**Brushless servo motor for a lathe feed axis**

**Who needs it**
- A builder of CNC lathes. The motor turns a ball screw through a toothed belt, in two-shift job shops, amid coolant and chips.
- Volume: 5,000 a year.

**Performance**
- 6 N m continuous at stall, 3.6 N m at 4,500 rpm, 24 N m peak.
- Cogging at most 0.1 N m, for clean slow cuts.
- Runs from the builder's inverter: 600 V DC link, 9 A continuous, 25 A peak.
- Position feedback: 2,048 sine/cosine periods a turn, reference mark and commutation tracks, 5 V. Its mounting must not resonate below 1,500 Hz.
- Reports winding temperature.

**Loads and life**
- Belt pull up to 900 N. Bearings last 15,000 h at a mean 1,500 rpm.
- At standstill, the bare shaft takes 500 N along its axis while a pulley is changed.

**Must fit**
- Flange with the spigot and bolt circle of IEC 60072 FF130: spigot 110 j6, 3.5 mm high; four 9 mm holes on a 130 mm circle.
- Shaft end 24 k6 x 50 mm, DIN 6885 key, M8 centre thread.
- Supplied with a 22-tooth pulley for a 20 mm HTD 8M belt, its middle 34 mm ahead of the mounting face.
- The builder's M23 cables, 6-pin power and 17-pin signal, which arrive from the drive end.

**Room and mass**
- At most 280 mm behind the mounting face and 75 mm ahead of it.
- Seen from the end, a rectangle: 65 mm from the shaft axis to three sides, 120 mm to the cable side.
- At most 12 kg with pulley.

**Environment and service**
- 40 °C still air, bolted to a metal slide; IP64.
- The encoder can be changed without disturbing the rotor.

**Maker**
- A motor works with winding, machining, presswork, balancing and painting, and regular suppliers of mouldings, forgings, castings, sintered parts, extrusions, sheet metal and catalogue components.

# The design

## What the belt and the inverter ask

At peak, 24 N m on the pulley's 28.0 mm pitch radius is 857 N of difference between the belt's two strands. With more than about 20 N in the slack strand, short peaks therefore pull harder than 900 N; the front bearing's static rating of 7.8 kN and the shaft stress below leave room for that. That pull acts 34 mm ahead of the mounting face. With bearing centres 21.5 and 194 mm behind the face, the front one carries 900 x 228 / 172.5 = 1,190 N and the rear one 290 N.

The inverter's 600 V link gives at most 600 / √2 = 424 V between phases. The winding must stay below that at 4,500 rpm and still make 24 N m from 25 A.

## Main choices

| Question | Taken | Also weighed | Why it loses |
|---|---|---|---|
| Winding | 36 slots, six poles, two slots per pole and phase | nine tooth-wound coils | winding factor 0.866 against 0.966: 24% more slot copper loss for the same torque |
| Cogging | magnets skewed in three steps | skewed slots | liners and wedges would have to twist |
| Body | extruded frame between two shields | frame and front shield cast as one pot | over 194 mm, 1.3° of draft costs 4.4 mm a side |
| Fixed bearing | front | rear | at 80 K rise, aluminium outgrows steel by about 0.16 mm over the span, half of the front seal's 0.3 mm preload |
| Encoder | rigid on the shaft, body held by a flat spring | small shaft coupling | stiffness grows with radius squared, and the spring holds at 24 and 38 mm |

The distributed winding costs length: each head is 35.5 mm long beside a 75 mm stack. The brief has that room.

## Torque from the stack

The stator bore is 61.5 mm. With a 1.0 T fundamental over 73.5 mm of magnet, the flux per pole is 2 x 1.0 x 61.5 x 73.5 / 6 = 1.51 mWb. With 120 turns a phase and a factor of 0.955 after skew, that makes 1.10 N m/A and 66 V per 1,000 rpm.

- Stall: 5.7 A gives 6.3 N m.
- 4,500 rpm: 299 V induced, with 3.3 A for 3.6 N m.
- Peak: 24 / 1.10 = 22 A, before saturation.

Two 0.71 mm wires in hand carry 7.2 A/mm² at stall. In 0.945 kg of hot copper that is about 135 W. At 12 W/m²K and 60 K rise, the body's 0.11 m² sheds about 80 W. The flange must pass the rest into the slide.

The phases lie in three tiers, with film wherever two cross. The tiers make the phases unequal: 290, 335 and 320 g of copper.

## A rotor that stays together

Eighteen 3 mm magnets sit on a 53.8 mm laminated core. Three packs, each turned 3.33° from the last, spread one 10° slot pitch. Glass tape 0.3 mm thick holds the magnets. A 14 g magnet at 28.4 mm pulls 88 N at 4,500 rpm, which puts about 12 MPa in the tape; cured glass banding bears several hundred. The running gap is 0.5 mm over the tape. Lips on the brass end discs stand 0.1 mm proud of the tape and guard it during assembly.

The core is pressed on with 0.06 mm and has no key. Even 0.015 mm would hold some 450 N m (31 MPa, friction 0.12).

## Shaft, bearings and pulley

A 6205 rated at 14.8 kN lasts (14.8 / 1.19)³ = 1,920 million turns, or 21,400 h at 1,500 rpm. A 6206 is 62 mm across and would run into the retainer screws on their 63 mm circle; the smaller bearing is enough.

A retainer clamps the front outer ring. The rear 6204 floats under a wave spring. Shaft bending peaks at the grinding undercut under the front bearing's rear end: 48.4 N m on 24.4 mm is 34 MPa. Even tripled for the notch, that is 102 MPa, under C45's bending fatigue limit of some 250 MPa.

The M8 screw and end cap clamp the pulley through the seal sleeve and inner ring to the shaft's shoulder. At 24 N m the key bears 2,000 N on 32 x 3 mm, or 21 MPa.

## Holding the stator in aluminium

The 104.2 mm stack goes into a 104.0 mm bore with the housing at 170 °C. At 130 °C, 0.07 mm of grip remains. On a 6 mm wall that is about 5 MPa, or 900 N m at a friction of 0.15. Sheets at their lower limit leave 0.02 mm, some 250 N m, and an oversize bore takes from that. With the sheets at their upper limit, hoop stress reaches 70 GPa x 0.25 / 104 = 168 MPa. The alloy's minimum yield is about 170 MPa, so the fit cannot grow. The bore has no limits in the model yet.

## Materials and processes at 5,000 a year

| Pieces | Material | Process, and what it asks |
|---|---|---|
| Housing | aluminium 6063-T6 | extruded, bored, milled; constant section with hollow corners |
| Corner caps | PA6-GF30 | moulded; drafted skirts |
| Front shield | aluminium A356 | gravity die-cast, turned; suits its thick flange and hub |
| Rear shield, cover | aluminium A380 | die-cast; draft, cored bosses |
| Stator and rotor sheets | M400-50A, 0.5 mm | progressive dies |
| Liners, separators | PPSU film | die-cut |
| Wedges | PPSU | extruded strip, sawn |
| Shaft; sleeve | steel C45 | turned, shaft seats ground |
| Retainer, end cap | 11SMnPb30 | turned |
| Balance discs | brass C360 | turned; non-magnetic beside the magnets |
| Pulley; its flanges | S235; DC01 | turned and toothed; pressed and staked |
| Torque support | spring steel 301 | stamped flat, tumbled |
| Gasket | closed-cell fluororubber foam | die-cut |
| Rating plate | aluminium 1050 | blanked; covers the dowel hole |

Bearings, encoder, magnets, seals, connectors, plugs, temperature sensor, key and screws are bought.

## Keeping coolant out and leads safe

An axial-lip ring turns with the shaft. O-rings seal both registers and both connector bases, and a gasket of fluororubber foam seals the cover, where EPDM would swell in the coolant's oil. Copper rings lie under the screws whose holes lead inside.

Three phase leads and two sensor leads end in keyed sockets in the rear shield's web. The connectors are wired on the bench, and their plugs pass in through insulating guards. Fourteen encoder wires run to a keyed plug. The earth lead has its own screw on a bare seat.

## Building and servicing it

1. Press the dowel into the housing, heat the housing and drop the wound stator onto its shoulder. The dowel sets its angle.
2. Snap the sockets into the rear shield while it stands 40 mm off, then screw it on.
3. Build the rotor with both bearings, retainer, sleeve and front shield. Press on the seal with the shaft's tail on an anvil, so that no force crosses the balls.
4. Feed the rotor in from the front on a centre and a pilot bar, which slides in the rear shield's 23 mm hole against the magnets' pull.
5. Fit the connectors, encoder, cover and pulley.

To change the encoder, take off the cover, its plug, two M3 screws and the central M5. The rotor stays in place.

## Check against the brief

| Target | Verdict |
|---|---|
| 6 N m at stall; 3.6 N m at 4,500 rpm | current and voltage suffice; iron loss at 4,500 rpm to be worked out, then temperature at 40 °C to be tested |
| 24 N m peak | 22 A without saturation; to be tested |
| Inverter | voltage met: 299 V induced leaves 125 V below the limit for the winding's drop; continuous current met: 5.7 of 9 A; peak current to be tested |
| Cogging 0.1 N m | to be tested |
| Feedback signals; winding temperature | met by the bought encoder and a sensor in the winding head |
| Encoder resonance above 1,500 Hz | estimated above 1,800 Hz; to be tested |
| 15,000 h at 900 N | met for fatigue: 21,400 h; the grease's life in a hot body is to be worked out |
| 500 N along the shaft | met: the sleeve's loosest fit holds about 1.7 kN |
| Flange | met: spigot 3.5 mm high, four 9 mm holes on 130 mm; the spigot's limits are those of j6, −0.009/+0.013. They leave turning a band of 0.022 mm, so every spigot is gauged |
| Shaft end, belt, cables | met: 24 k6 x 50 mm, DIN 6885 key, M8; 22 teeth, their middle 34 mm ahead; 6- and 17-pin M23 facing the drive end |
| Length 280 behind, 75 ahead | met: 253 and 66 mm |
| 65 and 120 mm from the axis | met: 58 and 104.5 mm |
| 12 kg | met by estimate: about 10.2 kg |
| IP64 | to be tested |
| Encoder change | access met; its 1:10 taper holds itself, so a jacking thread, not in the model yet, must be agreed with its maker and tested |
| 5,000 a year | the processes suit it; the winding line's capacity is to be tested |

Weak spots, of which the stator's fit and the gasket stay open:

- At a steady 4,500 rpm under 900 N, the front bearing lasts only 7,100 h.
- Stator grip shrinks as the motor heats, and its upper limit is set by the housing's yield. Before release, the bore needs limits, and the sheets' band must narrow or the alloy be stronger.
- Phase resistances differ by about 15%.
- A shrunk-in stator is not a field repair.
- The cover gasket's fluororubber withstands oil and the body's 40 + 60 = 100 °C, but foam sets under squeeze. How far it sets in that heat, and how long it lasts in oily coolant, are to be tested.

design.py (build123d, millimetres) builds the pieces and their assembly, and ends with product, the parts list, where each made piece names the folder of its shop programs. Its other words: bodies: what moves as one, the first standing still; joins: how the copies of a body hold; joints: a tree, each at 0 in the pose drawn; cables: drawn only; order: each copy with the way it comes from, and how far; show: about six seconds of the product at work; stands: false if it is held, hung or bolted down; mounted: what a wall, door or bench holds; part_of: the larger machine; in_place: wound, tied or threaded where it sits; carries: the load of its use; yearly: how many are made in a year; spec: the ratings, loads, sizes and flows of such a product; drives: what moves each axis; tolerances: datums, sizes and fits that matter, by piece. Part 1 of 2:

FILE: design.py
"""Brushless AC servo motor, 6 N m, 4500 rpm, with a timing pulley on its shaft.

Motor frame: z runs backward from the mounting face, +y points to the connectors, +x is up as the motor lies.
"""
import functools
import math

from build123d import *


# Body
SQUARE = 116
ACROSS_CORNERS = 146
EDGE_R = 1
SCOOP_R = 25  # about each corner of the square: room for the mounting bolts
SCOOP_END = 55
FRONT_SEAM = 20
REAR_SEAM = 214
BODY_LENGTH = 253
LEAD_IN = 0.5
EDGE_BREAK = 0.5  # at both seams and round the mounting face
STOCK, FRONT_STOCK = 0.5, 1  # on the machined faces of pressure and gravity die castings
DRAFT_OUT = 1.3
DRAFT_IN = 3

# Registers between housing and shields
REGISTER_D, WELL_D = 104, 96  # the rear register; the stator has the same diameter
FRONT_REGISTER_D, FRONT_BORE = 108, 100
REGISTER_PLAY = 0.06
ORING_CORD, GROOVE_DEPTH, GROOVE_WIDTH, GROOVE_FROM = 2, 1.6, 2.7, 2

# Front shield; the flange is IEC 60072 FF130
FLANGE_THICK = 9
FLANGE_PARTING = 5.5
SPIGOT_D, SPIGOT_HIGH, SPIGOT_CHAMFER = 110, 3.5, 0.8
BOLT_CIRCLE, BOLT_HOLE, BOLT_CHAMFER = 130, 9, 0.8
WASHER_SEAT_D, WASHER_SEAT = 17, 8.5  # spot faces behind the flange, for ISO 7089 M8 washers
DISH_D, DISH_DEPTH = 100, 7
BOSS_D, BOSS_FACE = 57, 5
SEAL_RECESS_D, SEAL_FACE = 50, 9.5
SHIELD_SCREW_AT = (29, 53.5)  # and three more, a quarter turn apart
NOTCH_WIDTH, NOTCH_DEPTH = 11, 5.5
RETAINER_CIRCLE = 63
SPOT_D, SPOT_FLOOR = 9.5, 10.5
SEAL_RING = (5.2, 8.9, 1)  # DIN 7603, under the screws whose holes lead inside
M5_CLEAR = 5.5
FRONT_WEB = 5
FRONT_REGISTER, ROOT_R = 7, 1.5
FRONT_HUB_D, LOBE_D, RIB_THICK, RIB_HIGH = 60, 11.5, 5, 10
SHAFT_HOLE, RELIEF_D, RELIEF_DEPTH = 31, 44, 1.5

# Bearings: bore, outside, width, outside of the inner ring
# The 6205 is the largest that fits between the retainer screws. It lasts 20,000 h under the full belt pull at a feed axis's mean 1500 rpm, or under 640 N at 4500.
FRONT_BEARING, FRONT_BEARING_AT = (25, 52, 15, 33.6), 14  # locates the shaft
REAR_BEARING, REAR_BEARING_AT = (20, 47, 14, 28.6), 187  # 6204 floats
BALL_D, RACE_DEPTH = 7.9, 1
SEAT_FIT = 0.01  # k5 on the shaft, k6 on its end
FLOAT_FIT = 0.02  # G6 round the floating ring
RETAINER_D, RETAINER_THICK = 75, 6
BEARING_PROUD = 0.2  # of the hub, so that the retainer bears on the ring
WAVE_OD, WAVE_ID, WAVE_THICK, WAVE_HIGH, WAVE_GAP = 47.08, 39.6, 0.8, 2.2, 1.5  # split, so that it clings in its seat; free height 3.9
REAR_CLIP = (19, 1.3, 1.2, 2.6, 4, 3.6, 2)  # DIN 471: groove, its width, ring, back, lug, gap, eye
SLEEVE_D, SLEEVE_GRIP, SLEEVE_CHAMFER = 30, 0.04, 0.3
GAMMA_D = 47  # the shaft seal
GAMMA_SHEET, GAMMA_GRIP, LIP_PRELOAD = 0.8, 0.08, 0.3
FRONT_BEARING_END = FRONT_BEARING_AT + FRONT_BEARING[2]
FRONT_HUB_END = FRONT_BEARING_END - BEARING_PROUD
REAR_BEARING_END = REAR_BEARING_AT + REAR_BEARING[2]

# Housing
HOUSING_LENGTH = REAR_SEAM - FRONT_SEAM
EXTRUDED_BORE = 101
ENTRY_BORE, HEAD_BORE, HEAD_LEAD_IN = 104.8, 102, 0.4  # bored before and behind the stator's seat
CHANNEL_R, CHANNEL_WALL, CHANNEL_CORNER = 22, 2.8, 1.5  # hollow corners
HOUSING_THREAD = 14
NOTCH_AT, SLOT_WIDTH, SLOT_LENGTH, SLOT_DEPTH, SLOT_CORNER = 29, 11, 6.5, 3.5, 1.1  # notches at the rear seam
BRIDGE_R, BRIDGE_SUNK = 3.5, 1.5
CAP_THICK, CAP_INSET, CAP_EDGE_R = 2, 0.7, 0.6
SKIRT_WALL, SKIRT_PLAY, SKIRT_LENGTH = 1.4, 0.3, 6
PLATE_SIZE, PLATE_THICK, PLATE_AT = (40, 70), 0.5, 100  # rating plate

# Rear shield; its z runs from the rear seam
REAR_LENGTH = BODY_LENGTH - REAR_SEAM
REAR_DRAFT = 0.8
POCKET_AT, POCKET_WIDTH, POCKET_LENGTH, POCKET_DEPTH, POCKET_CORNER = -22.5, 7, 11.5, 4, 2.1
REAR_WALL, REAR_FLOOR, REAR_WEB, CUP_DRAFT, CUP_R = 4.5, 4, 3, 1.6, 0.8
REAR_REGISTER = 9
REAR_HUB_D, REAR_SHAFT_HOLE = 55, 23  # the hole is bored with the bearing's seat, and guides the pilot bar that leads the rotor in
REAR_SCREW_AT = (46.5, 33.5)  # mirrored both ways; the heads pass inside the gasket's ledge
REAR_BOSS_R, REAR_BOSS_SIZE, REAR_BOSS_TOP = 6, (16.5, 19), 14
PHASE_WINDOW, SENSOR_WINDOW, WINDOW_AT = 13, 9, (20, 33)  # in the web, for the sockets of the stator's leads
GUARD_BORE, GUARD_LENGTH, GUARD_PLAY, GUARD_SEAT_D, GUARD_SEAT = 14.4, 8, 0.2, 17.6, 1.2
SUPPORT_CIRCLE, EARTH_AT = 76, (0, 42)
POST_D, EARTH_TOP, POST_REACH, EARTH_THREAD, POST_SPOT_D = 9, 5.5, 50.5, 8.5, 12  # the posts' tops are spot-faced and stay bare
POST_CORE_D, POST_CORE_TOP, BOSS_CORE_D, BOSS_CORE_TOP, BOSS_CORE_AT = 9, 22, 5, 11, (52.5, 38)  # cores keep the corners' walls even
PAD_FACE, PAD_WIDTH, PAD_LENGTH = 59, 85, 33  # seat of the connectors
PAD_THREAD, PAD_RIB_WIDTH, PAD_RIB_FROM = 5.8, 7.5, 50.2  # ribs keep the connectors' screw holes blind
COVER_RIM, COVER_SUNK, COVER_CORNER, COVER_PLAY = 1.5, 4, 4, 0.25
COVER_CIRCLE, COVER_PAD_D, COVER_POST_R = 128, 7, 5.5
GASKET_THICK, GASKET_SET, GASKET_WIDTH, GASKET_EYE = 2, 1.3, 3.2, (7.2, 13.3)  # closed-cell fluororubber; EPDM would swell in oily coolant
M4_CLEAR, M4_SINK, M3_CLEAR, SMALL_THREAD = 4.5, 9, 3.4, 7.5
REAR_HUB_END = REAR_BEARING_AT - REAR_SEAM - 1
REAR_HUB_FLOOR = REAR_BEARING_END + WAVE_HIGH - REAR_SEAM
LEDGE = REAR_LENGTH - COVER_SUNK
REAR_INSET = (REAR_LENGTH + STOCK) * math.tan(math.radians(REAR_DRAFT))

# Stator
STACK_AT, SHEET, SHEETS = 75, 0.5, 150
STATOR_BORE, SHRINK_FIT = 61.5, 0.2  # the housing is shrunk on at 170 C, and still grips by 0.07 at 130 C
DOWEL_D, DOWEL_LENGTH, DOWEL_GRIP, DOWEL_PROUD, DOWEL_NOTCH = 4, 6, 0.03, 1.5, (4.2, 2.2)  # the stack's notch finds the dowel while it is still loose in the entry bore
SLOTS, POLES = 36, 6  # straight slots; the magnet rings carry the skew
TOOTH, SLOT_MOUTH, SLOT_INNER, SLOT_OUTER = 2.8, 1.8, 33, 42  # the last two: centres of the slot's round ends
FILM, FILM_PLAY, LINER_PROUD, LINER_FROM = 0.25, 0.02, 2.5, 33
WEDGE_THICK, WEDGE_INSET, WEDGE_TO = 0.5, FILM_PLAY + FILM + 0.05, 35
SEPARATOR_D, TONGUE_TO, TONGUE_ARC, LEAD_HOLE, WRAP_THICK = (98.2, 88.8), 31, 23, 3, 0.3
HEAD_INNER, HEAD_OUTER, TOP_INNER, TOP_OUTER = 44.7, 49.2, 31.4, 40.8  # radii of the two lower tiers and of the top tier
HEAD_GAP, TIER_HIGH, TOP_TIER_HIGH, HEAD_OVERRUN = 3, 12.5, 7, 3.4
TURNS, LINK_D, LEAD_R = 120, 1.8, 42.5  # turns a phase, of two 0.71 wires; links and ends are sleeved
PHASES = {"U": (0, 24), "V": (1, 28), "W": (2, 32)}  # tier and first slot; four slots are 120 electrical degrees
COILS = ((0, 7), (1, 6))  # go and return slots of a group's outer and inner coil, from its first slot
SPLICE_SIZE, SPLICE_ANGLE, SENSOR_ANGLE = (6.5, 12, 3.2), 130, 225
SENSOR_D, SENSOR_LENGTH, SENSOR_SUNK = 3, 10, 5
STACK = SHEET * SHEETS
STACK_END = STACK_AT + STACK
SLOT_PITCH = 360 / SLOTS
GROUPS = POLES // 2
GROUP_SLOTS = SLOTS // GROUPS
FINISH_SLOT = (GROUPS - 1) * GROUP_SLOTS + COILS[-1][1]  # from a phase's first slot
HEAD_HIGH = HEAD_GAP + 2 * (TIER_HIGH + FILM) + TOP_TIER_HIGH
HEAD_END = STACK_END + HEAD_HIGH
TOP_MIDDLE = (TOP_INNER + TOP_OUTER) / 2
DOWEL_AT = STACK_AT + DOWEL_D / 2
SEAT_FROM = DOWEL_AT + DOWEL_D

# Rotor
CORE_D, CORE_SEAT, CORE_FIT = 53.8, 32, 0.06  # three bonded packs, warmed and pressed on; the fit alone carries the torque
NOSE_WIDTH, NOSE_HIGH, PIN_HOLE, PIN_CIRCLE = 4.4, 1, 5, 42
MAGNET_THICK, MAGNET_LENGTH, MAGNET_ARC, MAGNET_RINGS, GLUE_LINE = 3, 24.5, 50, 3, 0.05
BANDAGE_THICK, BANDAGE_OVER = 0.3, 5
DISC_THICK, DISC_RIM, DISC_WIDE, DISC_FIT = 4, 2.5, 7, 0.06
LIP_PROUD, LIP_LEAD_IN = 0.1, (0.7, 1.2)  # the discs' lips stand over the bandage, and guard it on the way into the stator
DISC_BORE = CORE_SEAT + CORE_FIT - DISC_FIT
MAGNET_D = CORE_D + 2 * (GLUE_LINE + MAGNET_THICK)
SKEW_STEP = SLOT_PITCH / MAGNET_RINGS
LIP_D = MAGNET_D + 2 * (BANDAGE_THICK + LIP_PROUD)
PACK_SHEETS = SHEETS // MAGNET_RINGS
PACK_ANGLES = [(ring - 1) * SKEW_STEP for ring in range(MAGNET_RINGS)]  # the press holds each pack by its pin holes, a third of a slot on from the last

# Shaft; the end is DIN 748 24 x 50 with a DIN 332 M8 centre thread and a DIN 6885 A keyway
SHAFT_END_D, SHAFT_END_LENGTH, END_THREAD, CENTRE_D = 24, 50, 20, 10.4
KEY_WIDTH, KEY_HIGH, KEY_LENGTH, KEY_SUNK, HUB_KEYWAY = 8, 7, 40, 4, 3.3
FRONT_NECK_D, COLLAR_D, COLLAR_LENGTH, COLLAR_SLOPE, REAR_NECK_D, SHAFT_TAIL = 30, 38, 4, 6, 26, 209
UNDERCUT_WIDTH, UNDERCUT_DEPTH = 2, 0.3  # run-outs for the grinding wheel
TAPER_D, TAPER_LENGTH, TAPER, TAIL_THREAD = 9.25, 15, 0.1, 29  # the encoder's 1:10 seat
CORE_SEAT_FROM = STACK_AT - DISC_THICK - 2
COLLAR_AT = STACK_END + DISC_THICK

# Pulley for an HTD 8M belt, 20 wide; its z runs forward from the shaft's shoulder
TEETH, BELT_PITCH, PITCH_LINE = 22, 8, 0.686
GROOVE_R, GROOVE_DEEP, TIP_R = 2.7, 3.5, 0.9
PULLEY_LENGTH, HUB_D, TEETH_FROM, TEETH_WIDTH = 51, 41.5, 23, 22
PULLEY_PLAY = 0.02  # H7 on the k6 shaft
RIM_D, RIM_FLAT_D, RIM_THICK, RIM_FLARE = 63.5, 58, 1, 15
RIM_SEAT_D, RIM_PLAY, BEAD_D, BEAD_HIGH = 47, 0.05, 49.5, 0.6
END_CAP_D, END_CAP_THICK, END_CAP_CHAMFER = 40.5, 7, 1
M8_CLOSE = 8.4
TIP_D = TEETH * BELT_PITCH / math.pi - 2 * PITCH_LINE
GROOVE_CIRCLE_R = TIP_D / 2 - GROOVE_DEEP + GROOVE_R

# Encoder and its torque support
ENCODER_AT, ENCODER_D, ENCODER_LENGTH, ENCODER_SHAFT_D = 212, 56, 28, 12
ENCODER_HUB, ENCODER_SEAT, ENCODER_CIRCLE, ENCODER_THREAD, ENCODER_BOSS = 14, 20, 48, 7, 1
BOARD_D, BOARD_THICK, CODE_DISC_D = 52, 1.6, 42
PLUG_SIZE, PLUG_AT, PLUG_PITCH, PLUG_GRIP = (16, 6, 6), (-13, 12), 2, 0.06
SUPPORT_THICK, SUPPORT_HOLE, SUPPORT_CORNER, EYE_D, WING_SLOT = 0.6, 16, 3, 7, 9
STRAP_WIDTH, STRAP_SPAN, STRAP_GAP, STRAP_ROOT_R = 1.6, (34, 36), (4.2, 5.5), 1  # span and gap: of the encoder's straps, and of the shield's
SUPPORT_TOP = ENCODER_AT - SUPPORT_THICK - REAR_SEAM

# Keyed plugs and snap-in sockets between the stator and the connectors
SOCKET_TAIL, SOCKET_FLANGE, SOCKET_NOSE, SOCKET_WALL, SOCKET_PLAY = 4, 1.5, 12, 1.1, 0.15
LATCH_WIDTH, LATCH_LENGTH, LATCH_BARB, LATCH_PLAY, LATCH_SLIT = 3, 7, 0.5, 0.2, 0.5
PLUG_NOSE, PLUG_BODY, CODING_KEY, PHASE_WAY_R, SENSOR_WAY_R = 9, 6, 1.4, 2.8, 1.3

# Angled M23 connectors; their x runs toward the drive end, their z off the pad
CONNECTOR_X, CONNECTOR_Z = 24.5, 18
AXIS_HIGH, BLOCK_SIZE, BLOCK_FROM, BLOCK_TO = 32.5, 26, 13.5, 23
COLLAR_OD, COLLAR_TO, SHELL_D, SHELL_STEP, THREAD_D, SHELL_TO = 25.5, 31.5, 25, 36.5, 23, 47.5
BASE_SIZE, BASE_THICK, BASE_HOLES = (27, 34), 3, (20, 27)
ELBOW_D, ELBOW_BORE, ELBOW_R, BASE_ORING = 21, 16, 12, (18, 1.5)
SHELL_BORE, INSERT_FROM, INSERT_TO = 20, 26, 36
POWER_PIN_D, POWER_PIN_R, SIGNAL_PIN_D = 2, 5, 1
PIN_TAIL, PIN_PROUD = 3, 9

# Heads of socket screws: diameter, height, key
HEADS = {3: (5.5, 3, 2.5), 4: (7, 4, 3), 5: (8.5, 5, 4), 8: (13, 8, 6)}
ON_FLOOR, HANGING = (Align.CENTER, Align.CENTER, Align.MIN), (Align.CENTER, Align.CENTER, Align.MAX)


def polar(radius, angle):
    return radius * math.cos(math.radians(angle)), radius * math.sin(math.radians(angle))


def lean(depth, draft):
    return depth * math.tan(math.radians(draft))


def quarter_turns(x, y):
    return [(x, y), (-y, x), (-x, -y), (y, -x)]


def mirrored(x, y):
    return [(x, y), (-x, y), (-x, -y), (x, -y)]


CORNERS = mirrored(SQUARE / 2, SQUARE / 2)
BOLT_HOLES = quarter_turns(*polar(BOLT_CIRCLE / 2, 45))
SHIELD_SCREWS = quarter_turns(*SHIELD_SCREW_AT)
RETAINER_SCREWS = quarter_turns(RETAINER_CIRCLE / 2, 0)
REAR_SCREWS = mirrored(*REAR_SCREW_AT)
COVER_SCREWS = quarter_turns(*polar(COVER_CIRCLE / 2, 45))
CORNER_CORES = [(COVER_SCREWS, POST_CORE_D, POST_CORE_TOP), (mirrored(*BOSS_CORE_AT), BOSS_CORE_D, BOSS_CORE_TOP)]
SUPPORT_SCREWS = [(SUPPORT_CIRCLE / 2, 0), (-SUPPORT_CIRCLE / 2, 0)]
ENCODER_SCREWS = [(0, ENCODER_CIRCLE / 2), (0, -ENCODER_CIRCLE / 2)]
PHASE_SOCKET_AT, SENSOR_SOCKET_AT = mirrored(*WINDOW_AT)[:2]
BASE_SCREWS = mirrored(BASE_HOLES[0] / 2, BASE_HOLES[1] / 2)
PAD_SCREWS = [(side * CONNECTOR_X + across, CONNECTOR_Z + along) for side in (1, -1) for along, across in BASE_SCREWS]
POWER_PINS = [polar(POWER_PIN_R, 60 * (1 - k)) for k in range(6)]  # both lists run in the order of the contacts' numbers
SIGNAL_PINS = [polar(6.5, 360 / 11 * k) for k in range(11)] + [polar(3.3, 72 * k) for k in range(5)] + [(0, 0)]
SENSOR_AT = polar(TOP_MIDDLE, SENSOR_ANGLE)


def half_section(points):
    """A section to revolve about z, from (radius, z) or (radius, z, fillet)."""
    with BuildSketch(Plane.XZ) as section:
        Polygon(*[p[:2] for p in points], align=None)
        for r, z, size in (p for p in points if len(p) > 2):
            fillet(section.vertices().sort_by_distance((r, z, 0))[0], size)
    return section.sketch


def octagon(inset=0.0):
    """Corners of the body's outline, drawn in by inset."""
    flat = SQUARE / 2 - inset
    short = (ACROSS_CORNERS / 2 - inset) * math.sqrt(2) - flat
    return [p for pair in zip(quarter_turns(flat, short), quarter_turns(short, flat)) for p in pair]


def outline(z=0.0, inset=0.0, corner=EDGE_R):
    with BuildSketch(Plane.XY.offset(z)) as sketch:
        Polygon(*octagon(inset), align=None)
        fillet(sketch.vertices(), corner)
    return sketch.sketch


def corner_patch(inset, radius, corner, z=0.0):
    """The part of the outline, drawn in by inset, that lies within radius of the square's first corner."""
    with BuildSketch(Plane.XY.offset(z)) as sketch:
        Polygon(*octagon(inset), align=None)
        with Locations(CORNERS[0]):
            Circle(radius, mode=Mode.INTERSECT)
        fillet(sketch.vertices(), corner)
    return sketch.sketch


def channel_section(grow=0.0, z=0.0):
    return corner_patch(CHANNEL_WALL - grow, CHANNEL_R + grow, max(CHANNEL_CORNER + grow, 0.7), z)


def register_profile(diameter, length):
    """A shield's register from its tip to its shoulder, as (radius, distance from the shoulder)."""
    r, root, far = (diameter - REGISTER_PLAY) / 2, diameter / 2 - GROOVE_DEPTH, GROOVE_FROM + GROOVE_WIDTH
    return [(r - LEAD_IN, length), (r, length - LEAD_IN), (r, far), (root, far), (root, GROOVE_FROM), (r, GROOVE_FROM), (r, 0)]


# ---------------------------------------------------------------- housing

def housing_section():
    with BuildSketch() as section:
        add(outline())
        Circle(EXTRUDED_BORE / 2, mode=Mode.SUBTRACT)
        with PolarLocations(0, 4):
            add(channel_section(), mode=Mode.SUBTRACT)
    return section.sketch


def seam_notch(z=0.0):
    """A notch in the +x face, about y = 0, with a round bridge left in it."""
    floor = SQUARE / 2 - SLOT_DEPTH
    with BuildSketch(Plane.XY.offset(z)) as sketch:
        with Locations((floor, 0)):
            Rectangle(2 * SLOT_DEPTH, SLOT_WIDTH, align=(Align.MIN, Align.CENTER))
        with Locations((SQUARE / 2 - BRIDGE_SUNK - BRIDGE_R, 0)):
            Circle(BRIDGE_R, mode=Mode.SUBTRACT)
        fillet(sketch.vertices().filter_by_position(Axis.X, floor - 0.1, floor + 0.1), SLOT_CORNER)
    return sketch.sketch


def front_bore():
    # the front register, the entry bore, the stator's seat and its shoulder, as (radius, z)
    r, entry, seat, head, step = FRONT_REGISTER_D / 2, ENTRY_BORE / 2, REGISTER_D / 2, HEAD_BORE / 2, FRONT_REGISTER + 1
    start, stop = SEAT_FROM - FRONT_SEAM, STACK_END - FRONT_SEAM
    return [
        (r + LEAD_IN, 0), (r, 2 * LEAD_IN), (r, step), (entry, step + 4), (entry, start - 1.5), (seat, start),
        (seat, stop), (head + HEAD_LEAD_IN, stop), (head, stop + 2 * HEAD_LEAD_IN)]


def rear_bore():
    # the rear register and the room for the winding head
    r, head, step = REGISTER_D / 2, HEAD_BORE / 2, HOUSING_LENGTH - REAR_REGISTER - 1
    return [(r + LEAD_IN, HOUSING_LENGTH), (r, HOUSING_LENGTH - 2 * LEAD_IN), (r, step), (head, step), (head, STACK_END - FRONT_SEAM)]


def make_housing():
    with BuildPart() as housing:
        extrude(housing_section(), HOUSING_LENGTH)
        chamfer(housing.faces().sort_by(Axis.Z)[-1].outer_wire().edges(), EDGE_BREAK)
        for bore in (front_bore(), rear_bore()):
            revolve(half_section([(0, bore[0][1]), *bore, (0, bore[-1][1])]), Axis.Z, mode=Mode.SUBTRACT)
        with Locations(*CORNERS):
            Cylinder(SCOOP_R, SCOOP_END - FRONT_SEAM, align=ON_FLOOR, mode=Mode.SUBTRACT)
        with Locations(*SHIELD_SCREWS):
            Cylinder(5 / 2, HOUSING_THREAD, align=ON_FLOOR, mode=Mode.SUBTRACT)
        with Locations(*[(x, y, HOUSING_LENGTH) for x, y in REAR_SCREWS]):
            Hole(5 / 2, HOUSING_THREAD)
        with BuildSketch(Plane.XY.offset(HOUSING_LENGTH)):
            with PolarLocations(0, 2), Locations((0, NOTCH_AT), (0, -NOTCH_AT)):
                add(seam_notch())
        extrude(amount=-SLOT_LENGTH, mode=Mode.SUBTRACT)
        with Locations(Plane((0, SQUARE / 2, DOWEL_AT - FRONT_SEAM), z_dir=(0, 1, 0))):  # the stator's dowel, sealed by the rating plate
            Hole((DOWEL_D - DOWEL_GRIP) / 2, (SQUARE - EXTRUDED_BORE) / 2)
    return housing.part


def make_corner_cap():
    """Closes a hollow corner at the end of its scoop; z = 0 is the scoop's end."""
    with BuildPart() as cap:
        extrude(corner_patch(CAP_INSET, SCOOP_R - 0.2, 0.8), -CAP_THICK, taper=1)
        fillet(cap.faces().sort_by(Axis.Z)[0].edges(), CAP_EDGE_R)
        # the skirt is bedded in sealant in the channel
        loft([channel_section(-SKIRT_PLAY), channel_section(-SKIRT_PLAY - lean(SKIRT_LENGTH, 1), SKIRT_LENGTH)])
        extrude(channel_section(-SKIRT_PLAY - SKIRT_WALL, SKIRT_LENGTH), -SKIRT_LENGTH, taper=1, mode=Mode.SUBTRACT)
        fillet(cap.faces(Select.LAST).sort_by(Axis.Z)[0].edges(), SKIRT_WALL / 3)
    return cap.part


def make_rating_plate():
    # on the connector side
    with BuildPart() as plate:
        with BuildSketch():
            RectangleRounded(*PLATE_SIZE, 3)
        extrude(amount=PLATE_THICK)
    return plate.part


# ---------------------------------------------------------------- shields

def screw_notch(width, z):
    with BuildSketch(Plane.XY.offset(z)) as sketch:
        with Locations((SHIELD_SCREW_AT[0], SHIELD_SCREW_AT[1] + NOTCH_WIDTH / 2)):
            SlotCenterToCenter(NOTCH_WIDTH, width, rotation=90)
    return sketch.sketch


@functools.cache
def front_shield_casting():
    back, tip, hub = FRONT_SEAM + FRONT_STOCK, FRONT_SEAM + FRONT_REGISTER + FRONT_STOCK, FRONT_HUB_END + FRONT_STOCK
    web, seat, relief, land = DISH_DEPTH + FRONT_WEB, FRONT_BEARING_AT + FRONT_STOCK, FRONT_BEARING_AT - RELIEF_DEPTH, SEAL_FACE - FRONT_STOCK
    spigot, register = SPIGOT_D / 2 + FRONT_STOCK, FRONT_REGISTER_D / 2 + FRONT_STOCK
    bore, hole, recess = (d / 2 - FRONT_STOCK for d in (FRONT_BEARING[1], SHAFT_HOLE, SEAL_RECESS_D))
    with BuildPart() as scoop:
        revolve(half_section([(0, FLANGE_THICK), (SCOOP_R, FLANGE_THICK, ROOT_R), (SCOOP_R + 0.5, back), (0, back)]), Axis.Z)
    with BuildPart() as casting:
        extrude(outline(FLANGE_PARTING), -FLANGE_PARTING - FRONT_STOCK, taper=2)
        extrude(outline(FLANGE_PARTING), back - FLANGE_PARTING, taper=DRAFT_OUT)
        with Locations(*CORNERS):
            add(scoop.part, mode=Mode.SUBTRACT)
        Cylinder(FRONT_REGISTER_D / 2, 2 * BODY_LENGTH, mode=Mode.SUBTRACT)
        revolve(half_section([
            (hole - 0.2, land), (recess - 0.2, land, ROOT_R), (recess, BOSS_FACE),
            (BOSS_D / 2, BOSS_FACE, 0.5), (BOSS_D / 2 + 0.8, DISH_DEPTH, 1), (DISH_D / 2 - 0.5, DISH_DEPTH, 2), (DISH_D / 2 + 0.2, -SPIGOT_HIGH, 0.8),
            (spigot, -SPIGOT_HIGH), (spigot + 0.15, -FRONT_STOCK), (register + 0.3, FLANGE_PARTING), (register + 0.3, back), (register, tip),
            (FRONT_BORE / 2, tip), (FRONT_BORE / 2 - 0.7, web, 2.5), (FRONT_HUB_D / 2 + 0.8, web, 2), (FRONT_HUB_D / 2, hub),
            (bore, hub), (bore - 0.55, seat, ROOT_R), (RELIEF_D / 2, seat), (RELIEF_D / 2 - 0.3, relief, ROOT_R), (hole, relief)]), Axis.Z)
        # lobes for the retainer screws and ribs to the rim
        with BuildSketch(Plane.XY.offset(web - 1)):
            with Locations(*RETAINER_SCREWS):
                Circle(LOBE_D / 2)
        extrude(amount=hub - web + 1, taper=2.3)
        fillet(casting.edges(Select.NEW).filter_by_position(Axis.Z, 0, hub - 1), ROOT_R)
        with BuildSketch(Plane.XY.offset(web - 1)):
            with PolarLocations((FRONT_HUB_D + FRONT_BORE) / 4, 4, 45):
                Rectangle((FRONT_BORE - FRONT_HUB_D) / 2 + 3, RIB_THICK + 0.6)
        extrude(amount=RIB_HIGH + 1, taper=DRAFT_IN)
        fillet(casting.edges(Select.NEW), ROOT_R)
    return casting.part


def make_front_shield():
    far, spigot, bore, hole = ACROSS_CORNERS, SPIGOT_D / 2, FRONT_BEARING[1] / 2, SHAFT_HOLE / 2
    tip = FRONT_SEAM + FRONT_REGISTER
    with BuildPart() as shield:
        add(front_shield_casting())
        # mounting face and spigot; recess for the seal
        revolve(half_section([(far, 0), (spigot, 0), (spigot, SPIGOT_CHAMFER - SPIGOT_HIGH), (spigot - SPIGOT_CHAMFER, -SPIGOT_HIGH), (far, -SPIGOT_HIGH)]), Axis.Z, mode=Mode.SUBTRACT)
        revolve(half_section([(0, 0), (SEAL_RECESS_D / 2, 0), (SEAL_RECESS_D / 2, SEAL_FACE), (hole, SEAL_FACE), (hole, FRONT_BEARING_AT), (0, FRONT_BEARING_AT)]), Axis.Z, mode=Mode.SUBTRACT)
        # register with its O-ring groove, hub face and bearing seat
        revolve(half_section([
            *[(r, FRONT_SEAM + z) for r, z in register_profile(FRONT_REGISTER_D, FRONT_REGISTER)], (far, FRONT_SEAM), (far, SCOOP_END), (0, SCOOP_END), (0, FRONT_BEARING_AT),
            (bore, FRONT_BEARING_AT), (bore, FRONT_HUB_END - LEAD_IN), (bore + LEAD_IN, FRONT_HUB_END), (FRONT_BORE / 2 - 2, FRONT_HUB_END), (FRONT_BORE / 2 - 2, tip)]), Axis.Z, mode=Mode.SUBTRACT)
        chamfer(shield.faces().filter_by(Plane.XY).filter_by_position(Axis.Z, -0.01, 0.01)[0].outer_wire().edges(), EDGE_BREAK)
        chamfer(shield.edges().filter_by(GeomType.LINE).filter_by(Plane.XY).filter_by_position(Axis.Z, FRONT_SEAM - 0.01, FRONT_SEAM + 0.01), EDGE_BREAK)
        with Locations(*[(x, y, WASHER_SEAT) for x, y in BOLT_HOLES]):
            Cylinder(WASHER_SEAT_D / 2, FRONT_SEAM, align=ON_FLOOR, mode=Mode.SUBTRACT)
        with Locations(Plane.XY.reverse()):
            with Locations(*BOLT_HOLES):
                CounterSinkHole(BOLT_HOLE / 2, BOLT_HOLE / 2 + BOLT_CHAMFER, FLANGE_THICK + 1, 90)
        with Locations(*SHIELD_SCREWS, *RETAINER_SCREWS):
            Hole(M5_CLEAR / 2)
        with Locations(*RETAINER_SCREWS):
            Cylinder(SPOT_D / 2, SPOT_FLOOR, align=ON_FLOOR, mode=Mode.SUBTRACT)
        with BuildSketch():
            with PolarLocations(0, 4):
                add(screw_notch(NOTCH_WIDTH, 0))
        extrude(amount=NOTCH_DEPTH, mode=Mode.SUBTRACT)
    return shield.part


def cup_mouth(z, inset, post_r):
    # the encoder's room, with a post for the cover in each corner
    with BuildSketch(Plane.XY.offset(z)) as sketch:
        Rectangle(*[SQUARE - 2 * inset] * 2)
        with PolarLocations(0, 4), Locations(tuple(c - post_r for c in COVER_SCREWS[0])):
            RectangleRounded(SCOOP_R, SCOOP_R, post_r, align=Align.MIN, mode=Mode.SUBTRACT)
        fillet([v for v in sketch.vertices() if max(abs(v.X), abs(v.Y)) > REGISTER_D / 2], 2)
    return sketch.sketch


@functools.cache
def rear_shield_casting():
    web, tip, end, floor = REAR_WEB - REAR_REGISTER, -REAR_REGISTER, REAR_HUB_END - STOCK, REAR_HUB_FLOOR - STOCK
    register, bore, hole, well = REGISTER_D / 2 + STOCK, REAR_BEARING[1] / 2 - 0.25, REAR_SHAFT_HOLE / 2 - 0.7, WELL_D / 2
    with BuildPart() as casting:
        extrude(outline(-STOCK, corner=EDGE_R + REAR_INSET), REAR_LENGTH + STOCK, taper=REAR_DRAFT)
        # all that follows lies behind or inside
        with BuildSketch(Plane.XY.offset(-STOCK)):
            with Locations((0, PAD_FACE + 0.8)):
                RectangleRounded(PAD_WIDTH, 5, 1.5, align=(Align.CENTER, Align.MAX))
        extrude(amount=PAD_LENGTH + STOCK, taper=REAR_DRAFT)
        extrude(cup_mouth(REAR_LENGTH, REAR_INSET + REAR_WALL, COVER_POST_R), REAR_FLOOR - REAR_LENGTH, taper=CUP_DRAFT, mode=Mode.SUBTRACT)
        fillet(casting.edges().filter_by_position(Axis.Z, REAR_FLOOR - 0.01, REAR_FLOOR + 0.01), CUP_R)
        Cylinder(well + 1, 2 * REAR_LENGTH, mode=Mode.SUBTRACT)
        revolve(half_section([
            (hole, floor), (bore - 0.55, floor, 0.8), (bore, end), (REAR_HUB_D / 2, end), (REAR_HUB_D / 2 + 0.8, tip, 2), (register - 0.25, tip), (register, -STOCK),
            (well + 2, REAR_FLOOR), (well, REAR_FLOOR, 1), (well - 0.6, web, 2), (hole + 0.4, web)]), Axis.Z)
        with BuildSketch(Plane.XY.offset(REAR_FLOOR - 1)):  # bosses of the housing screws, and a pad under the pocket
            with Locations(*mirrored(*[at - REAR_BOSS_R + size / 2 for at, size in zip(REAR_SCREW_AT, REAR_BOSS_SIZE)])):
                RectangleRounded(*REAR_BOSS_SIZE, REAR_BOSS_R - 0.5)
            with Locations((SQUARE / 2 - POCKET_DEPTH - 1.5, POCKET_AT)):
                RectangleRounded(6, POCKET_WIDTH + 6, 1.5)
        extrude(amount=REAR_BOSS_TOP - REAR_FLOOR + 1, taper=DRAFT_IN)
        with Locations(*[(x, y, REAR_BOSS_TOP) for x, y in REAR_SCREWS]):  # cored holes, drilled to size later
            Cone(M5_CLEAR / 2 - 0.9, M5_CLEAR / 2 - 0.25, REAR_BOSS_TOP - 0.5, align=HANGING, mode=Mode.SUBTRACT)
        for places, core, top in CORNER_CORES:
            with Locations(*[(x, y, -STOCK) for x, y in places]):
                Cone(core / 2, core / 2 - lean(top, 2), top + STOCK, align=ON_FLOOR, mode=Mode.SUBTRACT)
        with BuildSketch(Plane.XY.offset(web - 1)):  # the earth post, tied to the wall
            with Locations(EARTH_AT):
                Circle(POST_D / 2 + 0.75)
                Rectangle(POST_D + 1.5, POST_REACH - EARTH_AT[1], align=(Align.CENTER, Align.MIN))
        extrude(amount=EARTH_TOP + STOCK - web + 1, taper=DRAFT_IN)
        fillet(casting.edges(Select.NEW), CUP_R)
        with BuildSketch(Plane.XY.offset(web - 1)):  # posts of the torque support
            with Locations(*SUPPORT_SCREWS):
                Circle(POST_D / 2 + 0.25)
        extrude(amount=SUPPORT_TOP + STOCK - web + 1, taper=DRAFT_IN)
        fillet(casting.edges(Select.NEW), CUP_R)
        with BuildSketch(Plane.XY.offset(REAR_FLOOR - 1)):  # each rib runs up from the floor, behind a front and a rear screw of the pad
            with Locations(*[(x, PAD_RIB_FROM) for x in sorted({x for x, _ in PAD_SCREWS})]):
                RectangleRounded(PAD_RIB_WIDTH, 6, 2, align=(Align.CENTER, Align.MIN))
        extrude(amount=PAD_LENGTH - REAR_FLOOR, taper=CUP_DRAFT)
        extrude(outline(REAR_LENGTH, REAR_INSET + COVER_RIM + 0.3, COVER_CORNER), STOCK - COVER_SUNK, taper=5, mode=Mode.SUBTRACT)
        with Locations(*[(x, y, LEDGE + STOCK) for x, y in COVER_SCREWS]):
            Cone(1.15, 1.55, SMALL_THREAD + 1, align=HANGING, mode=Mode.SUBTRACT)
        for place, window in ((PHASE_SOCKET_AT, PHASE_WINDOW), (SENSOR_SOCKET_AT, SENSOR_WINDOW)):
            with Locations((*place, tip)):
                Cone(window / 2 - 0.1, window / 2 + 0.1, REAR_WEB + 0.5, align=ON_FLOOR, mode=Mode.SUBTRACT)
    return casting.part


def make_rear_shield():
    far, bore, hole = ACROSS_CORNERS, (REAR_BEARING[1] + FLOAT_FIT) / 2, REAR_SHAFT_HOLE / 2
    pad = Plane((0, PAD_FACE, 0), (1, 0, 0), (0, 1, 0))
    with BuildPart() as shield:
        add(rear_shield_casting())
        with BuildSketch():
            with Locations((SQUARE / 2, POCKET_AT)):
                RectangleRounded(2 * POCKET_DEPTH, POCKET_WIDTH, POCKET_CORNER)
        extrude(amount=POCKET_LENGTH, mode=Mode.SUBTRACT)
        # register, bearing seat, cover seat, connector pad and holes
        register = [(r, -z) for r, z in register_profile(REGISTER_D, REAR_REGISTER)]
        revolve(half_section([*register, (far, 0), (far, -REAR_REGISTER)]), Axis.Z, mode=Mode.SUBTRACT)
        revolve(half_section([
            (0, 0), (hole, 0), (hole, REAR_HUB_FLOOR + LEAD_IN), (hole + LEAD_IN, REAR_HUB_FLOOR), (bore, REAR_HUB_FLOOR),
            (bore, REAR_HUB_END + LEAD_IN), (bore + LEAD_IN, REAR_HUB_END), (far, REAR_HUB_END), (far, -REAR_LENGTH), (0, -REAR_LENGTH)]), Axis.Z, mode=Mode.SUBTRACT)
        extrude(outline(LEDGE, REAR_INSET + COVER_RIM, COVER_CORNER), COVER_SUNK, mode=Mode.SUBTRACT)
        with Locations(*REAR_SCREWS):
            Cylinder(M5_CLEAR / 2, REAR_BOSS_TOP, align=ON_FLOOR, mode=Mode.SUBTRACT)
        with Locations(*[(x, y, LEDGE) for x, y in COVER_SCREWS]):
            Hole(4 / 2, SMALL_THREAD)
        with Locations((*EARTH_AT, EARTH_TOP)):
            Cylinder(POST_SPOT_D / 2, 2 * STOCK, align=ON_FLOOR, mode=Mode.SUBTRACT)
            Hole(4 / 2, EARTH_THREAD)
        with Locations(*[(x, y, SUPPORT_TOP) for x, y in SUPPORT_SCREWS]):
            Cylinder(POST_SPOT_D / 2, 2 * STOCK, align=ON_FLOOR, mode=Mode.SUBTRACT)
            Hole(3 / 2)
        with Locations(pad):
            Box(SQUARE, SQUARE, 2, align=ON_FLOOR, mode=Mode.SUBTRACT)
            with Locations((CONNECTOR_X, -CONNECTOR_Z), (-CONNECTOR_X, -CONNECTOR_Z)):
                CounterBoreHole(ELBOW_BORE / 2, GUARD_SEAT_D / 2, GUARD_SEAT, GUARD_LENGTH + 1)
            with Locations(*[(x, -z) for x, z in PAD_SCREWS]):
                Hole(3 / 2, PAD_THREAD)
    return shield.part


COVER_INSET = REAR_INSET + COVER_RIM + COVER_PLAY


@functools.cache
def rear_cover_casting():
    # four pads stand on the ledge, at z = 0, and set the gasket's squeeze
    with BuildPart() as casting:
        extrude(outline(GASKET_SET, COVER_INSET, COVER_CORNER), COVER_SUNK - GASKET_SET, taper=DRAFT_IN)
        with Locations(*COVER_SCREWS):
            Cone(COVER_PAD_D / 2, COVER_PAD_D / 2 + lean(GASKET_SET, DRAFT_IN), GASKET_SET, align=ON_FLOOR)
    return casting.part


def make_rear_cover():
    with BuildPart() as cover:
        add(rear_cover_casting())
        with Locations(*[(x, y, COVER_SUNK) for x, y in COVER_SCREWS]):
            CounterSinkHole(M4_CLEAR / 2, M4_SINK / 2, counter_sink_angle=90)
    return cover.part


def make_cover_gasket():
    # a frame that also seals round each screw
    with BuildPart() as gasket:
        extrude(outline(0, COVER_INSET, COVER_CORNER), GASKET_THICK)
        extrude(cup_mouth(0, COVER_INSET + GASKET_WIDTH, GASKET_EYE[1] / 2), GASKET_THICK, mode=Mode.SUBTRACT)
        with Locations(*COVER_SCREWS):
            Hole(GASKET_EYE[0] / 2)
    return gasket.part


def make_bearing_retainer():
    # clamps the front bearing's outer ring
    with BuildPart() as retainer:
        Cylinder(RETAINER_D / 2, RETAINER_THICK, align=ON_FLOOR)
        Hole(RELIEF_D / 2)
        chamfer(retainer.edges().filter_by(GeomType.CIRCLE), LEAD_IN)
        with Locations(*RETAINER_SCREWS):
            Hole(5 / 2)
    return retainer.part


# ---------------------------------------------------------------- stator

def slot_radius(centre):
    """Half the slot's width at that distance from the axis; the teeth have parallel sides."""
    return centre * math.sin(math.radians(SLOT_PITCH / 2)) - TOOTH / 2


def slot_section(inset=0.0, inner=SLOT_INNER, outer=SLOT_OUTER):
    """The first slot, along +x, with round ends."""
    side = 90 + SLOT_PITCH / 2
    near, far = slot_radius(inner) - inset, slot_radius(outer) - inset
    a, b = Vector(inner, 0) + Vector(polar(near, side)), Vector(outer, 0) + Vector(polar(far, side))
    with BuildSketch() as sketch:
        with BuildLine():
            Line(a, b)
            ThreePointArc(b, (outer + far, 0), (b.X, -b.Y))
            Line((b.X, -b.Y), (a.X, -a.Y))
            ThreePointArc((a.X, -a.Y), (inner - near, 0), a)
        make_face()
    return sketch.sketch


def open_slot():
    with BuildSketch() as sketch:
        add(slot_section())
        with Locations((SLOT_INNER, 0)):
            Rectangle(SLOT_INNER - STATOR_BORE / 2 + 0.8, SLOT_MOUTH, align=(Align.MAX, Align.CENTER))
    return sketch.sketch


def dowel_notch():
    width, depth = DOWEL_NOTCH
    with BuildSketch() as sketch:
        with Locations((0, REGISTER_D / 2 - depth)):
            RectangleRounded(width, depth + 0.8, 0.3, align=(Align.CENTER, Align.MIN))
    return sketch.sketch


def make_stator_lamination():
    with BuildPart() as lamination:
        with BuildSketch():
            Circle((REGISTER_D + SHRINK_FIT) / 2)
            Circle(STATOR_BORE / 2, mode=Mode.SUBTRACT)
            with PolarLocations(0, SLOTS):
                add(open_slot(), mode=Mode.SUBTRACT)
            add(dowel_notch(), mode=Mode.SUBTRACT)
        extrude(amount=SHEET)
    return lamination.part


def tier_from(tier):
    return HEAD_GAP + tier * (TIER_HIGH + FILM)


def liner_proud(tier):
    """A liner runs on through the tiers below its own coil's, and parts its bundle from the phases that it passes."""
    return tier_from(tier) if tier else LINER_PROUD


def slot_lining(inset, thick, end, side, proud):
    # insulation along the slot's wall, on one side of end
    with BuildPart() as film:
        with BuildSketch(Plane.XY.offset(-proud)):
            add(slot_section(inset))
            add(slot_section(inset + thick), mode=Mode.SUBTRACT)
            with Locations((end, 0)):
                Rectangle(20, 20, align=(Align.MIN if side > 0 else Align.MAX, Align.CENTER), mode=Mode.INTERSECT)
        extrude(amount=STACK + 2 * proud)
    return film.part


def make_slot_liner():
    return slot_lining(FILM_PLAY, FILM, LINER_FROM, 1, liner_proud(0))


def make_middle_slot_liner():
    return slot_lining(FILM_PLAY, FILM, LINER_FROM, 1, liner_proud(1))


def make_long_slot_liner():
    return slot_lining(FILM_PLAY, FILM, LINER_FROM, 1, liner_proud(2))


def make_slot_wedge():
    """Closes the slot's mouth, and laps inside the liner."""
    return slot_lining(WEDGE_INSET, WEDGE_THICK, WEDGE_TO, -1, LINER_PROUD)


def separator_window():
    """Open where the bundles of the upper tiers rise; a tongue stays over each pair of the lower phase's slots."""
    reach = SEPARATOR_D[0] / 2
    with BuildSketch() as sketch:
        Circle(SEPARATOR_D[1] / 2)
        with PolarLocations(0, POLES, SLOT_PITCH / 2):
            Polygon((0, 0), polar(reach, -TONGUE_ARC / 2), polar(reach, TONGUE_ARC / 2), align=None, mode=Mode.SUBTRACT)
        Circle(TONGUE_TO)
        fillet([v for v in sketch.vertices() if abs(v.Y) > 0.01], 0.8)
    return sketch.sketch


LEAD_HOLES = [polar(LEAD_R, slot * SLOT_PITCH) for slot in (0, FINISH_SLOT)]


def make_phase_separator():
    """Covers the whole head of the phase below it, whose first slot lies along +x."""
    with BuildPart() as separator:
        Cylinder(SEPARATOR_D[0] / 2, FILM, align=ON_FLOOR)
        extrude(separator_window(), FILM, mode=Mode.SUBTRACT)
        with Locations(*LEAD_HOLES):
            Hole(LEAD_HOLE / 2)
    return separator.part


def coil_side():
    """The room inside liner and wedge."""
    with BuildSketch() as sketch:
        add(slot_section(FILM_PLAY + FILM))
        with Locations((WEDGE_TO + FILM, 0)):
            Rectangle(20, 20, align=(Align.MAX, Align.CENTER), mode=Mode.SUBTRACT)
        add(slot_section(WEDGE_INSET + WEDGE_THICK))
    return sketch.sketch


def phase_slots(phase):
    return sorted((PHASES[phase][1] + group * GROUP_SLOTS + slot) % SLOTS for group in range(GROUPS) for coil in COILS for slot in coil)

def phase_winding(phase):
    """Three groups of two concentric coils in series: it starts in the first group's go slots, each link leads
    from a group's return slots to the next one's go slots, and it finishes in the last group's return slots."""
    tier, first = PHASES[phase]
    top = tier == len(PHASES) - 1
    low, high = tier_from(tier), TOP_TIER_HIGH if top else TIER_HIGH
    inner, outer = (TOP_INNER, TOP_OUTER) if top else (HEAD_INNER, HEAD_OUTER)
    slots = sorted((first + slot) * SLOT_PITCH for coil in COILS for slot in coil)
    group_pitch, span = GROUP_SLOTS * SLOT_PITCH, slots[-1] - slots[0]
    with BuildPart() as group:
        with BuildSketch(Plane.XY.offset(-low - 1.5)):
            with Locations(*[Rot(0, 0, a) for a in slots]):
                add(coil_side())
        extrude(amount=STACK + 2 * (low + 1.5))
        for z in (-low - high, STACK + low):
            with BuildSketch(Plane.XZ.rotated((0, 0, slots[0] - HEAD_OVERRUN))):
                with Locations(((inner + outer) / 2, z + high / 2)):
                    RectangleRounded(outer - inner, high, 1.2)
            revolve(axis=Axis.Z, revolution_arc=span + 2 * HEAD_OVERRUN)
            with BuildSketch(Plane.XY.offset(z + 0.3)):  # the lower tiers turn outward, clear of the bundles that pass them
                with Locations(*[Rot(0, 0, a) for a in slots]):
                    add(slot_section(FILM + 0.01, outer=SLOT_OUTER if top else HEAD_INNER + 1.5))
            extrude(amount=high - 0.6)
    with BuildPart() as winding:
        with PolarLocations(0, GROUPS):
            add(group.part)
        for link in range(GROUPS - 1):
            with BuildSketch(Plane.XZ.rotated((0, 0, slots[-1] + link * group_pitch))):
                with Locations(((inner + outer) / 2, STACK + low + high / 2)):
                    Circle(LINK_D / 2)
            revolve(axis=Axis.Z, revolution_arc=group_pitch - span)
        if top:
            with Locations((*SENSOR_AT, STACK + HEAD_HIGH)):
                Hole(SENSOR_D / 2 + GLUE_LINE, SENSOR_SUNK)
    return winding.part


def make_winding_u():
    return phase_winding("U")


def make_winding_v():
    return phase_winding("V")


def make_winding_w():
    return phase_winding("W")


def make_head_wrap():
    """Insulates a winding head from the housing; z = 0 is the end of the stack."""
    with BuildPart() as wrap:
        Cylinder(HEAD_OUTER + WRAP_THICK, HEAD_HIGH - TOP_TIER_HIGH / 2, align=ON_FLOOR)
        Hole(HEAD_OUTER)
    return wrap.part


def make_star_splice():
    """Joins the three phases' finishes, inside a closed insulating sleeve."""
    with BuildPart() as splice:
        Box(*SPLICE_SIZE, align=ON_FLOOR)
        fillet(splice.edges().filter_by(Axis.Y), SPLICE_SIZE[2] / 3)
    return splice.part


def make_temperature_sensor():
    with BuildPart() as sensor:
        Cylinder(SENSOR_D / 2, SENSOR_LENGTH, align=ON_FLOOR)
        chamfer(sensor.edges().filter_by(GeomType.CIRCLE), 0.3)
    return sensor.part


# ---------------------------------------------------------------- rotor

def shaft_profile():
    """The outside from the drive end to the tail, as (radius, z)."""
    end, front, core, rear = (SHAFT_END_D + SEAT_FIT) / 2, (FRONT_BEARING[0] + SEAT_FIT) / 2, (CORE_SEAT + CORE_FIT) / 2, (REAR_BEARING[0] + SEAT_FIT) / 2
    c, w, u, collar_end = LEAD_IN, UNDERCUT_WIDTH, UNDERCUT_DEPTH, COLLAR_AT + COLLAR_LENGTH
    rear_groove = REAR_BEARING_END + REAR_CLIP[1]
    return [
        (end - 2 * c, -SHAFT_END_LENGTH), (end, 2 * c - SHAFT_END_LENGTH), (end, 0), (front, 2 * c),
        (front, FRONT_BEARING_END - w), (front - u, FRONT_BEARING_END - w), (front - u, FRONT_BEARING_END), (FRONT_NECK_D / 2, FRONT_BEARING_END),
        (FRONT_NECK_D / 2, CORE_SEAT_FROM - 3), (core, CORE_SEAT_FROM),
        (core, COLLAR_AT - w), (core - u, COLLAR_AT - w), (core - u, COLLAR_AT), (COLLAR_D / 2, COLLAR_AT), (COLLAR_D / 2, collar_end),
        (REAR_NECK_D / 2, collar_end + COLLAR_SLOPE), (REAR_NECK_D / 2, REAR_BEARING_AT), (rear - u, REAR_BEARING_AT), (rear - u, REAR_BEARING_AT + w), (rear, REAR_BEARING_AT + w),
        (rear, REAR_BEARING_END), (REAR_CLIP[0] / 2, REAR_BEARING_END), (REAR_CLIP[0] / 2, rear_groove), (rear, rear_groove),
        (rear, SHAFT_TAIL - c), (rear - c, SHAFT_TAIL)]


KEYWAY_FLOOR, KEYWAY_AT = SHAFT_END_D / 2 - KEY_SUNK, -SHAFT_END_LENGTH / 2


def make_shaft():
    mouth, throat, taper_end = TAPER_D / 2, (TAPER_D - TAPER * (TAPER_LENGTH + 1)) / 2, SHAFT_TAIL - TAPER_LENGTH - 1
    with BuildPart() as shaft:
        revolve(half_section([(0, -SHAFT_END_LENGTH), *shaft_profile(), (mouth, SHAFT_TAIL), (throat, taper_end), (0, taper_end)]), Axis.Z)
        with Locations(Plane.XY.offset(-SHAFT_END_LENGTH).reverse()):
            CounterSinkHole(8 / 2, CENTRE_D / 2, END_THREAD, 60)
        with Locations((0, 0, SHAFT_TAIL)):
            Hole(5 / 2, TAIL_THREAD)
        with BuildSketch(Plane.YZ.offset(KEYWAY_FLOOR)):
            with Locations((0, KEYWAY_AT)):
                SlotOverall(KEY_LENGTH, KEY_WIDTH, rotation=90)
        extrude(amount=KEY_HIGH, mode=Mode.SUBTRACT)
    return shaft.part


def rotor_section():
    with BuildSketch() as sketch:
        Circle(CORE_D / 2)
        with PolarLocations(CORE_D / 2, POLES):  # noses that space the magnets
            RectangleRounded(2 * NOSE_HIGH, NOSE_WIDTH, 0.3)
    return sketch.sketch


def make_rotor_lamination():
    with BuildPart() as lamination:
        extrude(rotor_section(), SHEET)
        Hole(CORE_SEAT / 2)
        with PolarLocations(PIN_CIRCLE / 2, POLES, 180 / POLES):
            Hole(PIN_HOLE / 2)
    return lamination.part


def make_magnet():
    """Magnetised through its thickness; north and south face outward in turn round the rotor."""
    with BuildPart() as magnet:
        with BuildSketch(Plane.XZ.rotated((0, 0, -MAGNET_ARC / 2))):
            with Locations((MAGNET_D / 2, 0)):
                Rectangle(MAGNET_THICK, MAGNET_LENGTH, align=(Align.MAX, Align.CENTER))
        revolve(axis=Axis.Z, revolution_arc=MAGNET_ARC)
    return magnet.part


def disc_profile():
    r, lip, bore, c = MAGNET_D / 2, LIP_D / 2, DISC_BORE / 2, LEAD_IN
    return [
        (bore + c, 0), (r, 0), (r, BANDAGE_OVER), (lip, BANDAGE_OVER), (lip, DISC_WIDE - LIP_LEAD_IN[1]), (lip - LIP_LEAD_IN[0], DISC_WIDE),
        (r - DISC_RIM, DISC_WIDE), (r - DISC_RIM, DISC_THICK), (bore + c, DISC_THICK), (bore, DISC_THICK - c), (bore, c)]


def make_balance_disc():
    """An L-section end plate, shrunk on warm: it clamps the core, carries and guards the bandage's edge, and takes the balancing putty."""
    with BuildPart() as disc:
        revolve(half_section(disc_profile()), Axis.Z)
    return disc.part


def make_bandage():
    with BuildPart() as bandage:
        Cylinder(MAGNET_D / 2 + BANDAGE_THICK, STACK + 2 * BANDAGE_OVER, align=ON_FLOOR)
        Hole(MAGNET_D / 2)
    return bandage.part


def make_seal_sleeve():
    """Locks the front bearing, carries the seal and is the pulley's shoulder."""
    with BuildPart() as sleeve:
        Cylinder(SLEEVE_D / 2, FRONT_BEARING_AT, align=ON_FLOOR)
        Hole((FRONT_BEARING[0] + SEAT_FIT - SLEEVE_GRIP) / 2)
        chamfer(sleeve.edges().filter_by(GeomType.CIRCLE), SLEEVE_CHAMFER)
    return sleeve.part


# ---------------------------------------------------------------- pulley

def pulley_section(z=0.0):
    with BuildSketch(Plane.XY.offset(z)) as sketch:
        Circle(TIP_D / 2)
        with PolarLocations(GROOVE_CIRCLE_R, TEETH, 180 / TEETH):
            Circle(GROOVE_R, mode=Mode.SUBTRACT)
        fillet([v for v in sketch.vertices() if math.hypot(v.X, v.Y) > TIP_D / 2 - 0.01 and abs(v.Y) > 0.01], TIP_R)
    return sketch.sketch


def pulley_body(seat_length):
    """Hub, teeth and the two seats for the flanges, before staking."""
    bore, hub, seat, c = (SHAFT_END_D + PULLEY_PLAY) / 2, HUB_D / 2, RIM_SEAT_D / 2, LEAD_IN
    near, far = TEETH_FROM - seat_length, TEETH_FROM + TEETH_WIDTH + seat_length
    with BuildPart() as body:
        extrude(pulley_section(TEETH_FROM), TEETH_WIDTH)
        revolve(half_section([(0, 0), (hub - c, 0), (hub, c), (hub, near), (seat, near), (seat, far), (hub, far), (hub, PULLEY_LENGTH - c), (hub - c, PULLEY_LENGTH), (0, PULLEY_LENGTH)]), Axis.Z)
        # bore and DIN 6885 keyway
        revolve(half_section([(0, 0), (bore + c, 0), (bore, c), (bore, PULLEY_LENGTH - c), (bore + c, PULLEY_LENGTH), (0, PULLEY_LENGTH)]), Axis.Z, mode=Mode.SUBTRACT)
        Box(SHAFT_END_D / 2 + HUB_KEYWAY, KEY_WIDTH, PULLEY_LENGTH, align=(Align.MIN, Align.CENTER, Align.MIN), mode=Mode.SUBTRACT)
    return body.part


def make_pulley():
    with BuildPart() as pulley:
        add(pulley_body(RIM_THICK + BEAD_HIGH))
        for z in (TEETH_FROM - RIM_THICK - BEAD_HIGH, TEETH_FROM + TEETH_WIDTH + RIM_THICK):  # beads staked over the flanges
            revolve(half_section([(HUB_D / 2, z), (BEAD_D / 2, z), (BEAD_D / 2, z + BEAD_HIGH), (HUB_D / 2, z + BEAD_HIGH)]), Axis.Z)
    return pulley.part


def make_pulley_flange():
    hole, flat = (RIM_SEAT_D + RIM_PLAY) / 2, RIM_FLAT_D / 2
    rise, knee = lean(RIM_D / 2 - flat, RIM_FLARE), lean(RIM_THICK, RIM_FLARE / 2)
    slant = RIM_THICK / math.cos(math.radians(RIM_FLARE))
    with BuildPart() as flange:
        revolve(half_section([(hole, 0), (flat, 0, 4 * RIM_THICK), (RIM_D / 2, rise), (RIM_D / 2, rise + slant), (flat - knee, RIM_THICK, 3 * RIM_THICK), (hole, RIM_THICK)]), Axis.Z)
    return flange.part


def end_cap_profile():
    r, hole, c = END_CAP_D / 2, M8_CLOSE / 2, END_CAP_CHAMFER
    return [(hole, 0), (r - LEAD_IN, 0), (r, LEAD_IN), (r, END_CAP_THICK - c), (r - c, END_CAP_THICK), (hole, END_CAP_THICK)]


def make_end_cap():
    with BuildPart() as cap:
        revolve(half_section(end_cap_profile()), Axis.Z)
    return cap.part


# ---------------------------------------------------------------- encoder

def support_outline():
    with BuildSketch() as sketch:
        RectangleRounded(SUPPORT_CIRCLE + STRAP_WIDTH, ENCODER_CIRCLE + STRAP_WIDTH, SUPPORT_CORNER)
        add(support_eyes())
        fillet([v for v in sketch.vertices() if min(abs(v.X), abs(v.Y)) < WING_SLOT and is_on_strap(v, 1)], STRAP_ROOT_R)
    return sketch.sketch


def support_eyes():
    with BuildSketch() as sketch:
        with Locations(*ENCODER_SCREWS):
            Circle(EYE_D / 2)
        with Locations(*SUPPORT_SCREWS):
            SlotCenterToCenter(WING_SLOT - M3_CLEAR, EYE_D, rotation=90)
    return sketch.sketch


def is_on_strap(vertex, side):
    """Whether it lies on the outer (1) or the inner (-1) edge of a strap."""
    return any(abs(2 * abs(at) - circle - side * STRAP_WIDTH) < 0.01 for at, circle in ((vertex.X, SUPPORT_CIRCLE), (vertex.Y, ENCODER_CIRCLE)))


def support_windows():
    with BuildSketch() as sketch:
        with PolarLocations((ENCODER_CIRCLE - STRAP_WIDTH - STRAP_GAP[0]) / 2, 2, 90):
            Rectangle(STRAP_GAP[0], STRAP_SPAN[0])
        with PolarLocations((SUPPORT_CIRCLE - STRAP_WIDTH - STRAP_GAP[1]) / 2, 2):
            Rectangle(STRAP_GAP[1], STRAP_SPAN[1])
        add(support_eyes(), mode=Mode.SUBTRACT)
        fillet([v for v in sketch.vertices() if is_on_strap(v, -1) or min(abs(v.X), abs(v.Y)) > WING_SLOT], STRAP_ROOT_R)
    return sketch.sketch


def make_torque_support():
    """A flat spring gimbal: two straps hold the encoder, and two across them sit on the rear shield. Turning pulls along the straps,
    11,000 N m a radian, so that the encoder rings above 1800 Hz; the shaft's run-out and growth only bend them."""
    with BuildPart() as support:
        with BuildSketch():
            add(support_outline())
            add(support_windows(), mode=Mode.SUBTRACT)
            with Locations(*SUPPORT_SCREWS):  # slots, to line the encoder up with the phases
                SlotOverall(WING_SLOT, M3_CLEAR, rotation=90, mode=Mode.SUBTRACT)
        extrude(amount=SUPPORT_THICK)
        Hole(SUPPORT_HOLE / 2)
        with Locations(*ENCODER_SCREWS):
            Hole(M3_CLEAR / 2)
    return support.part
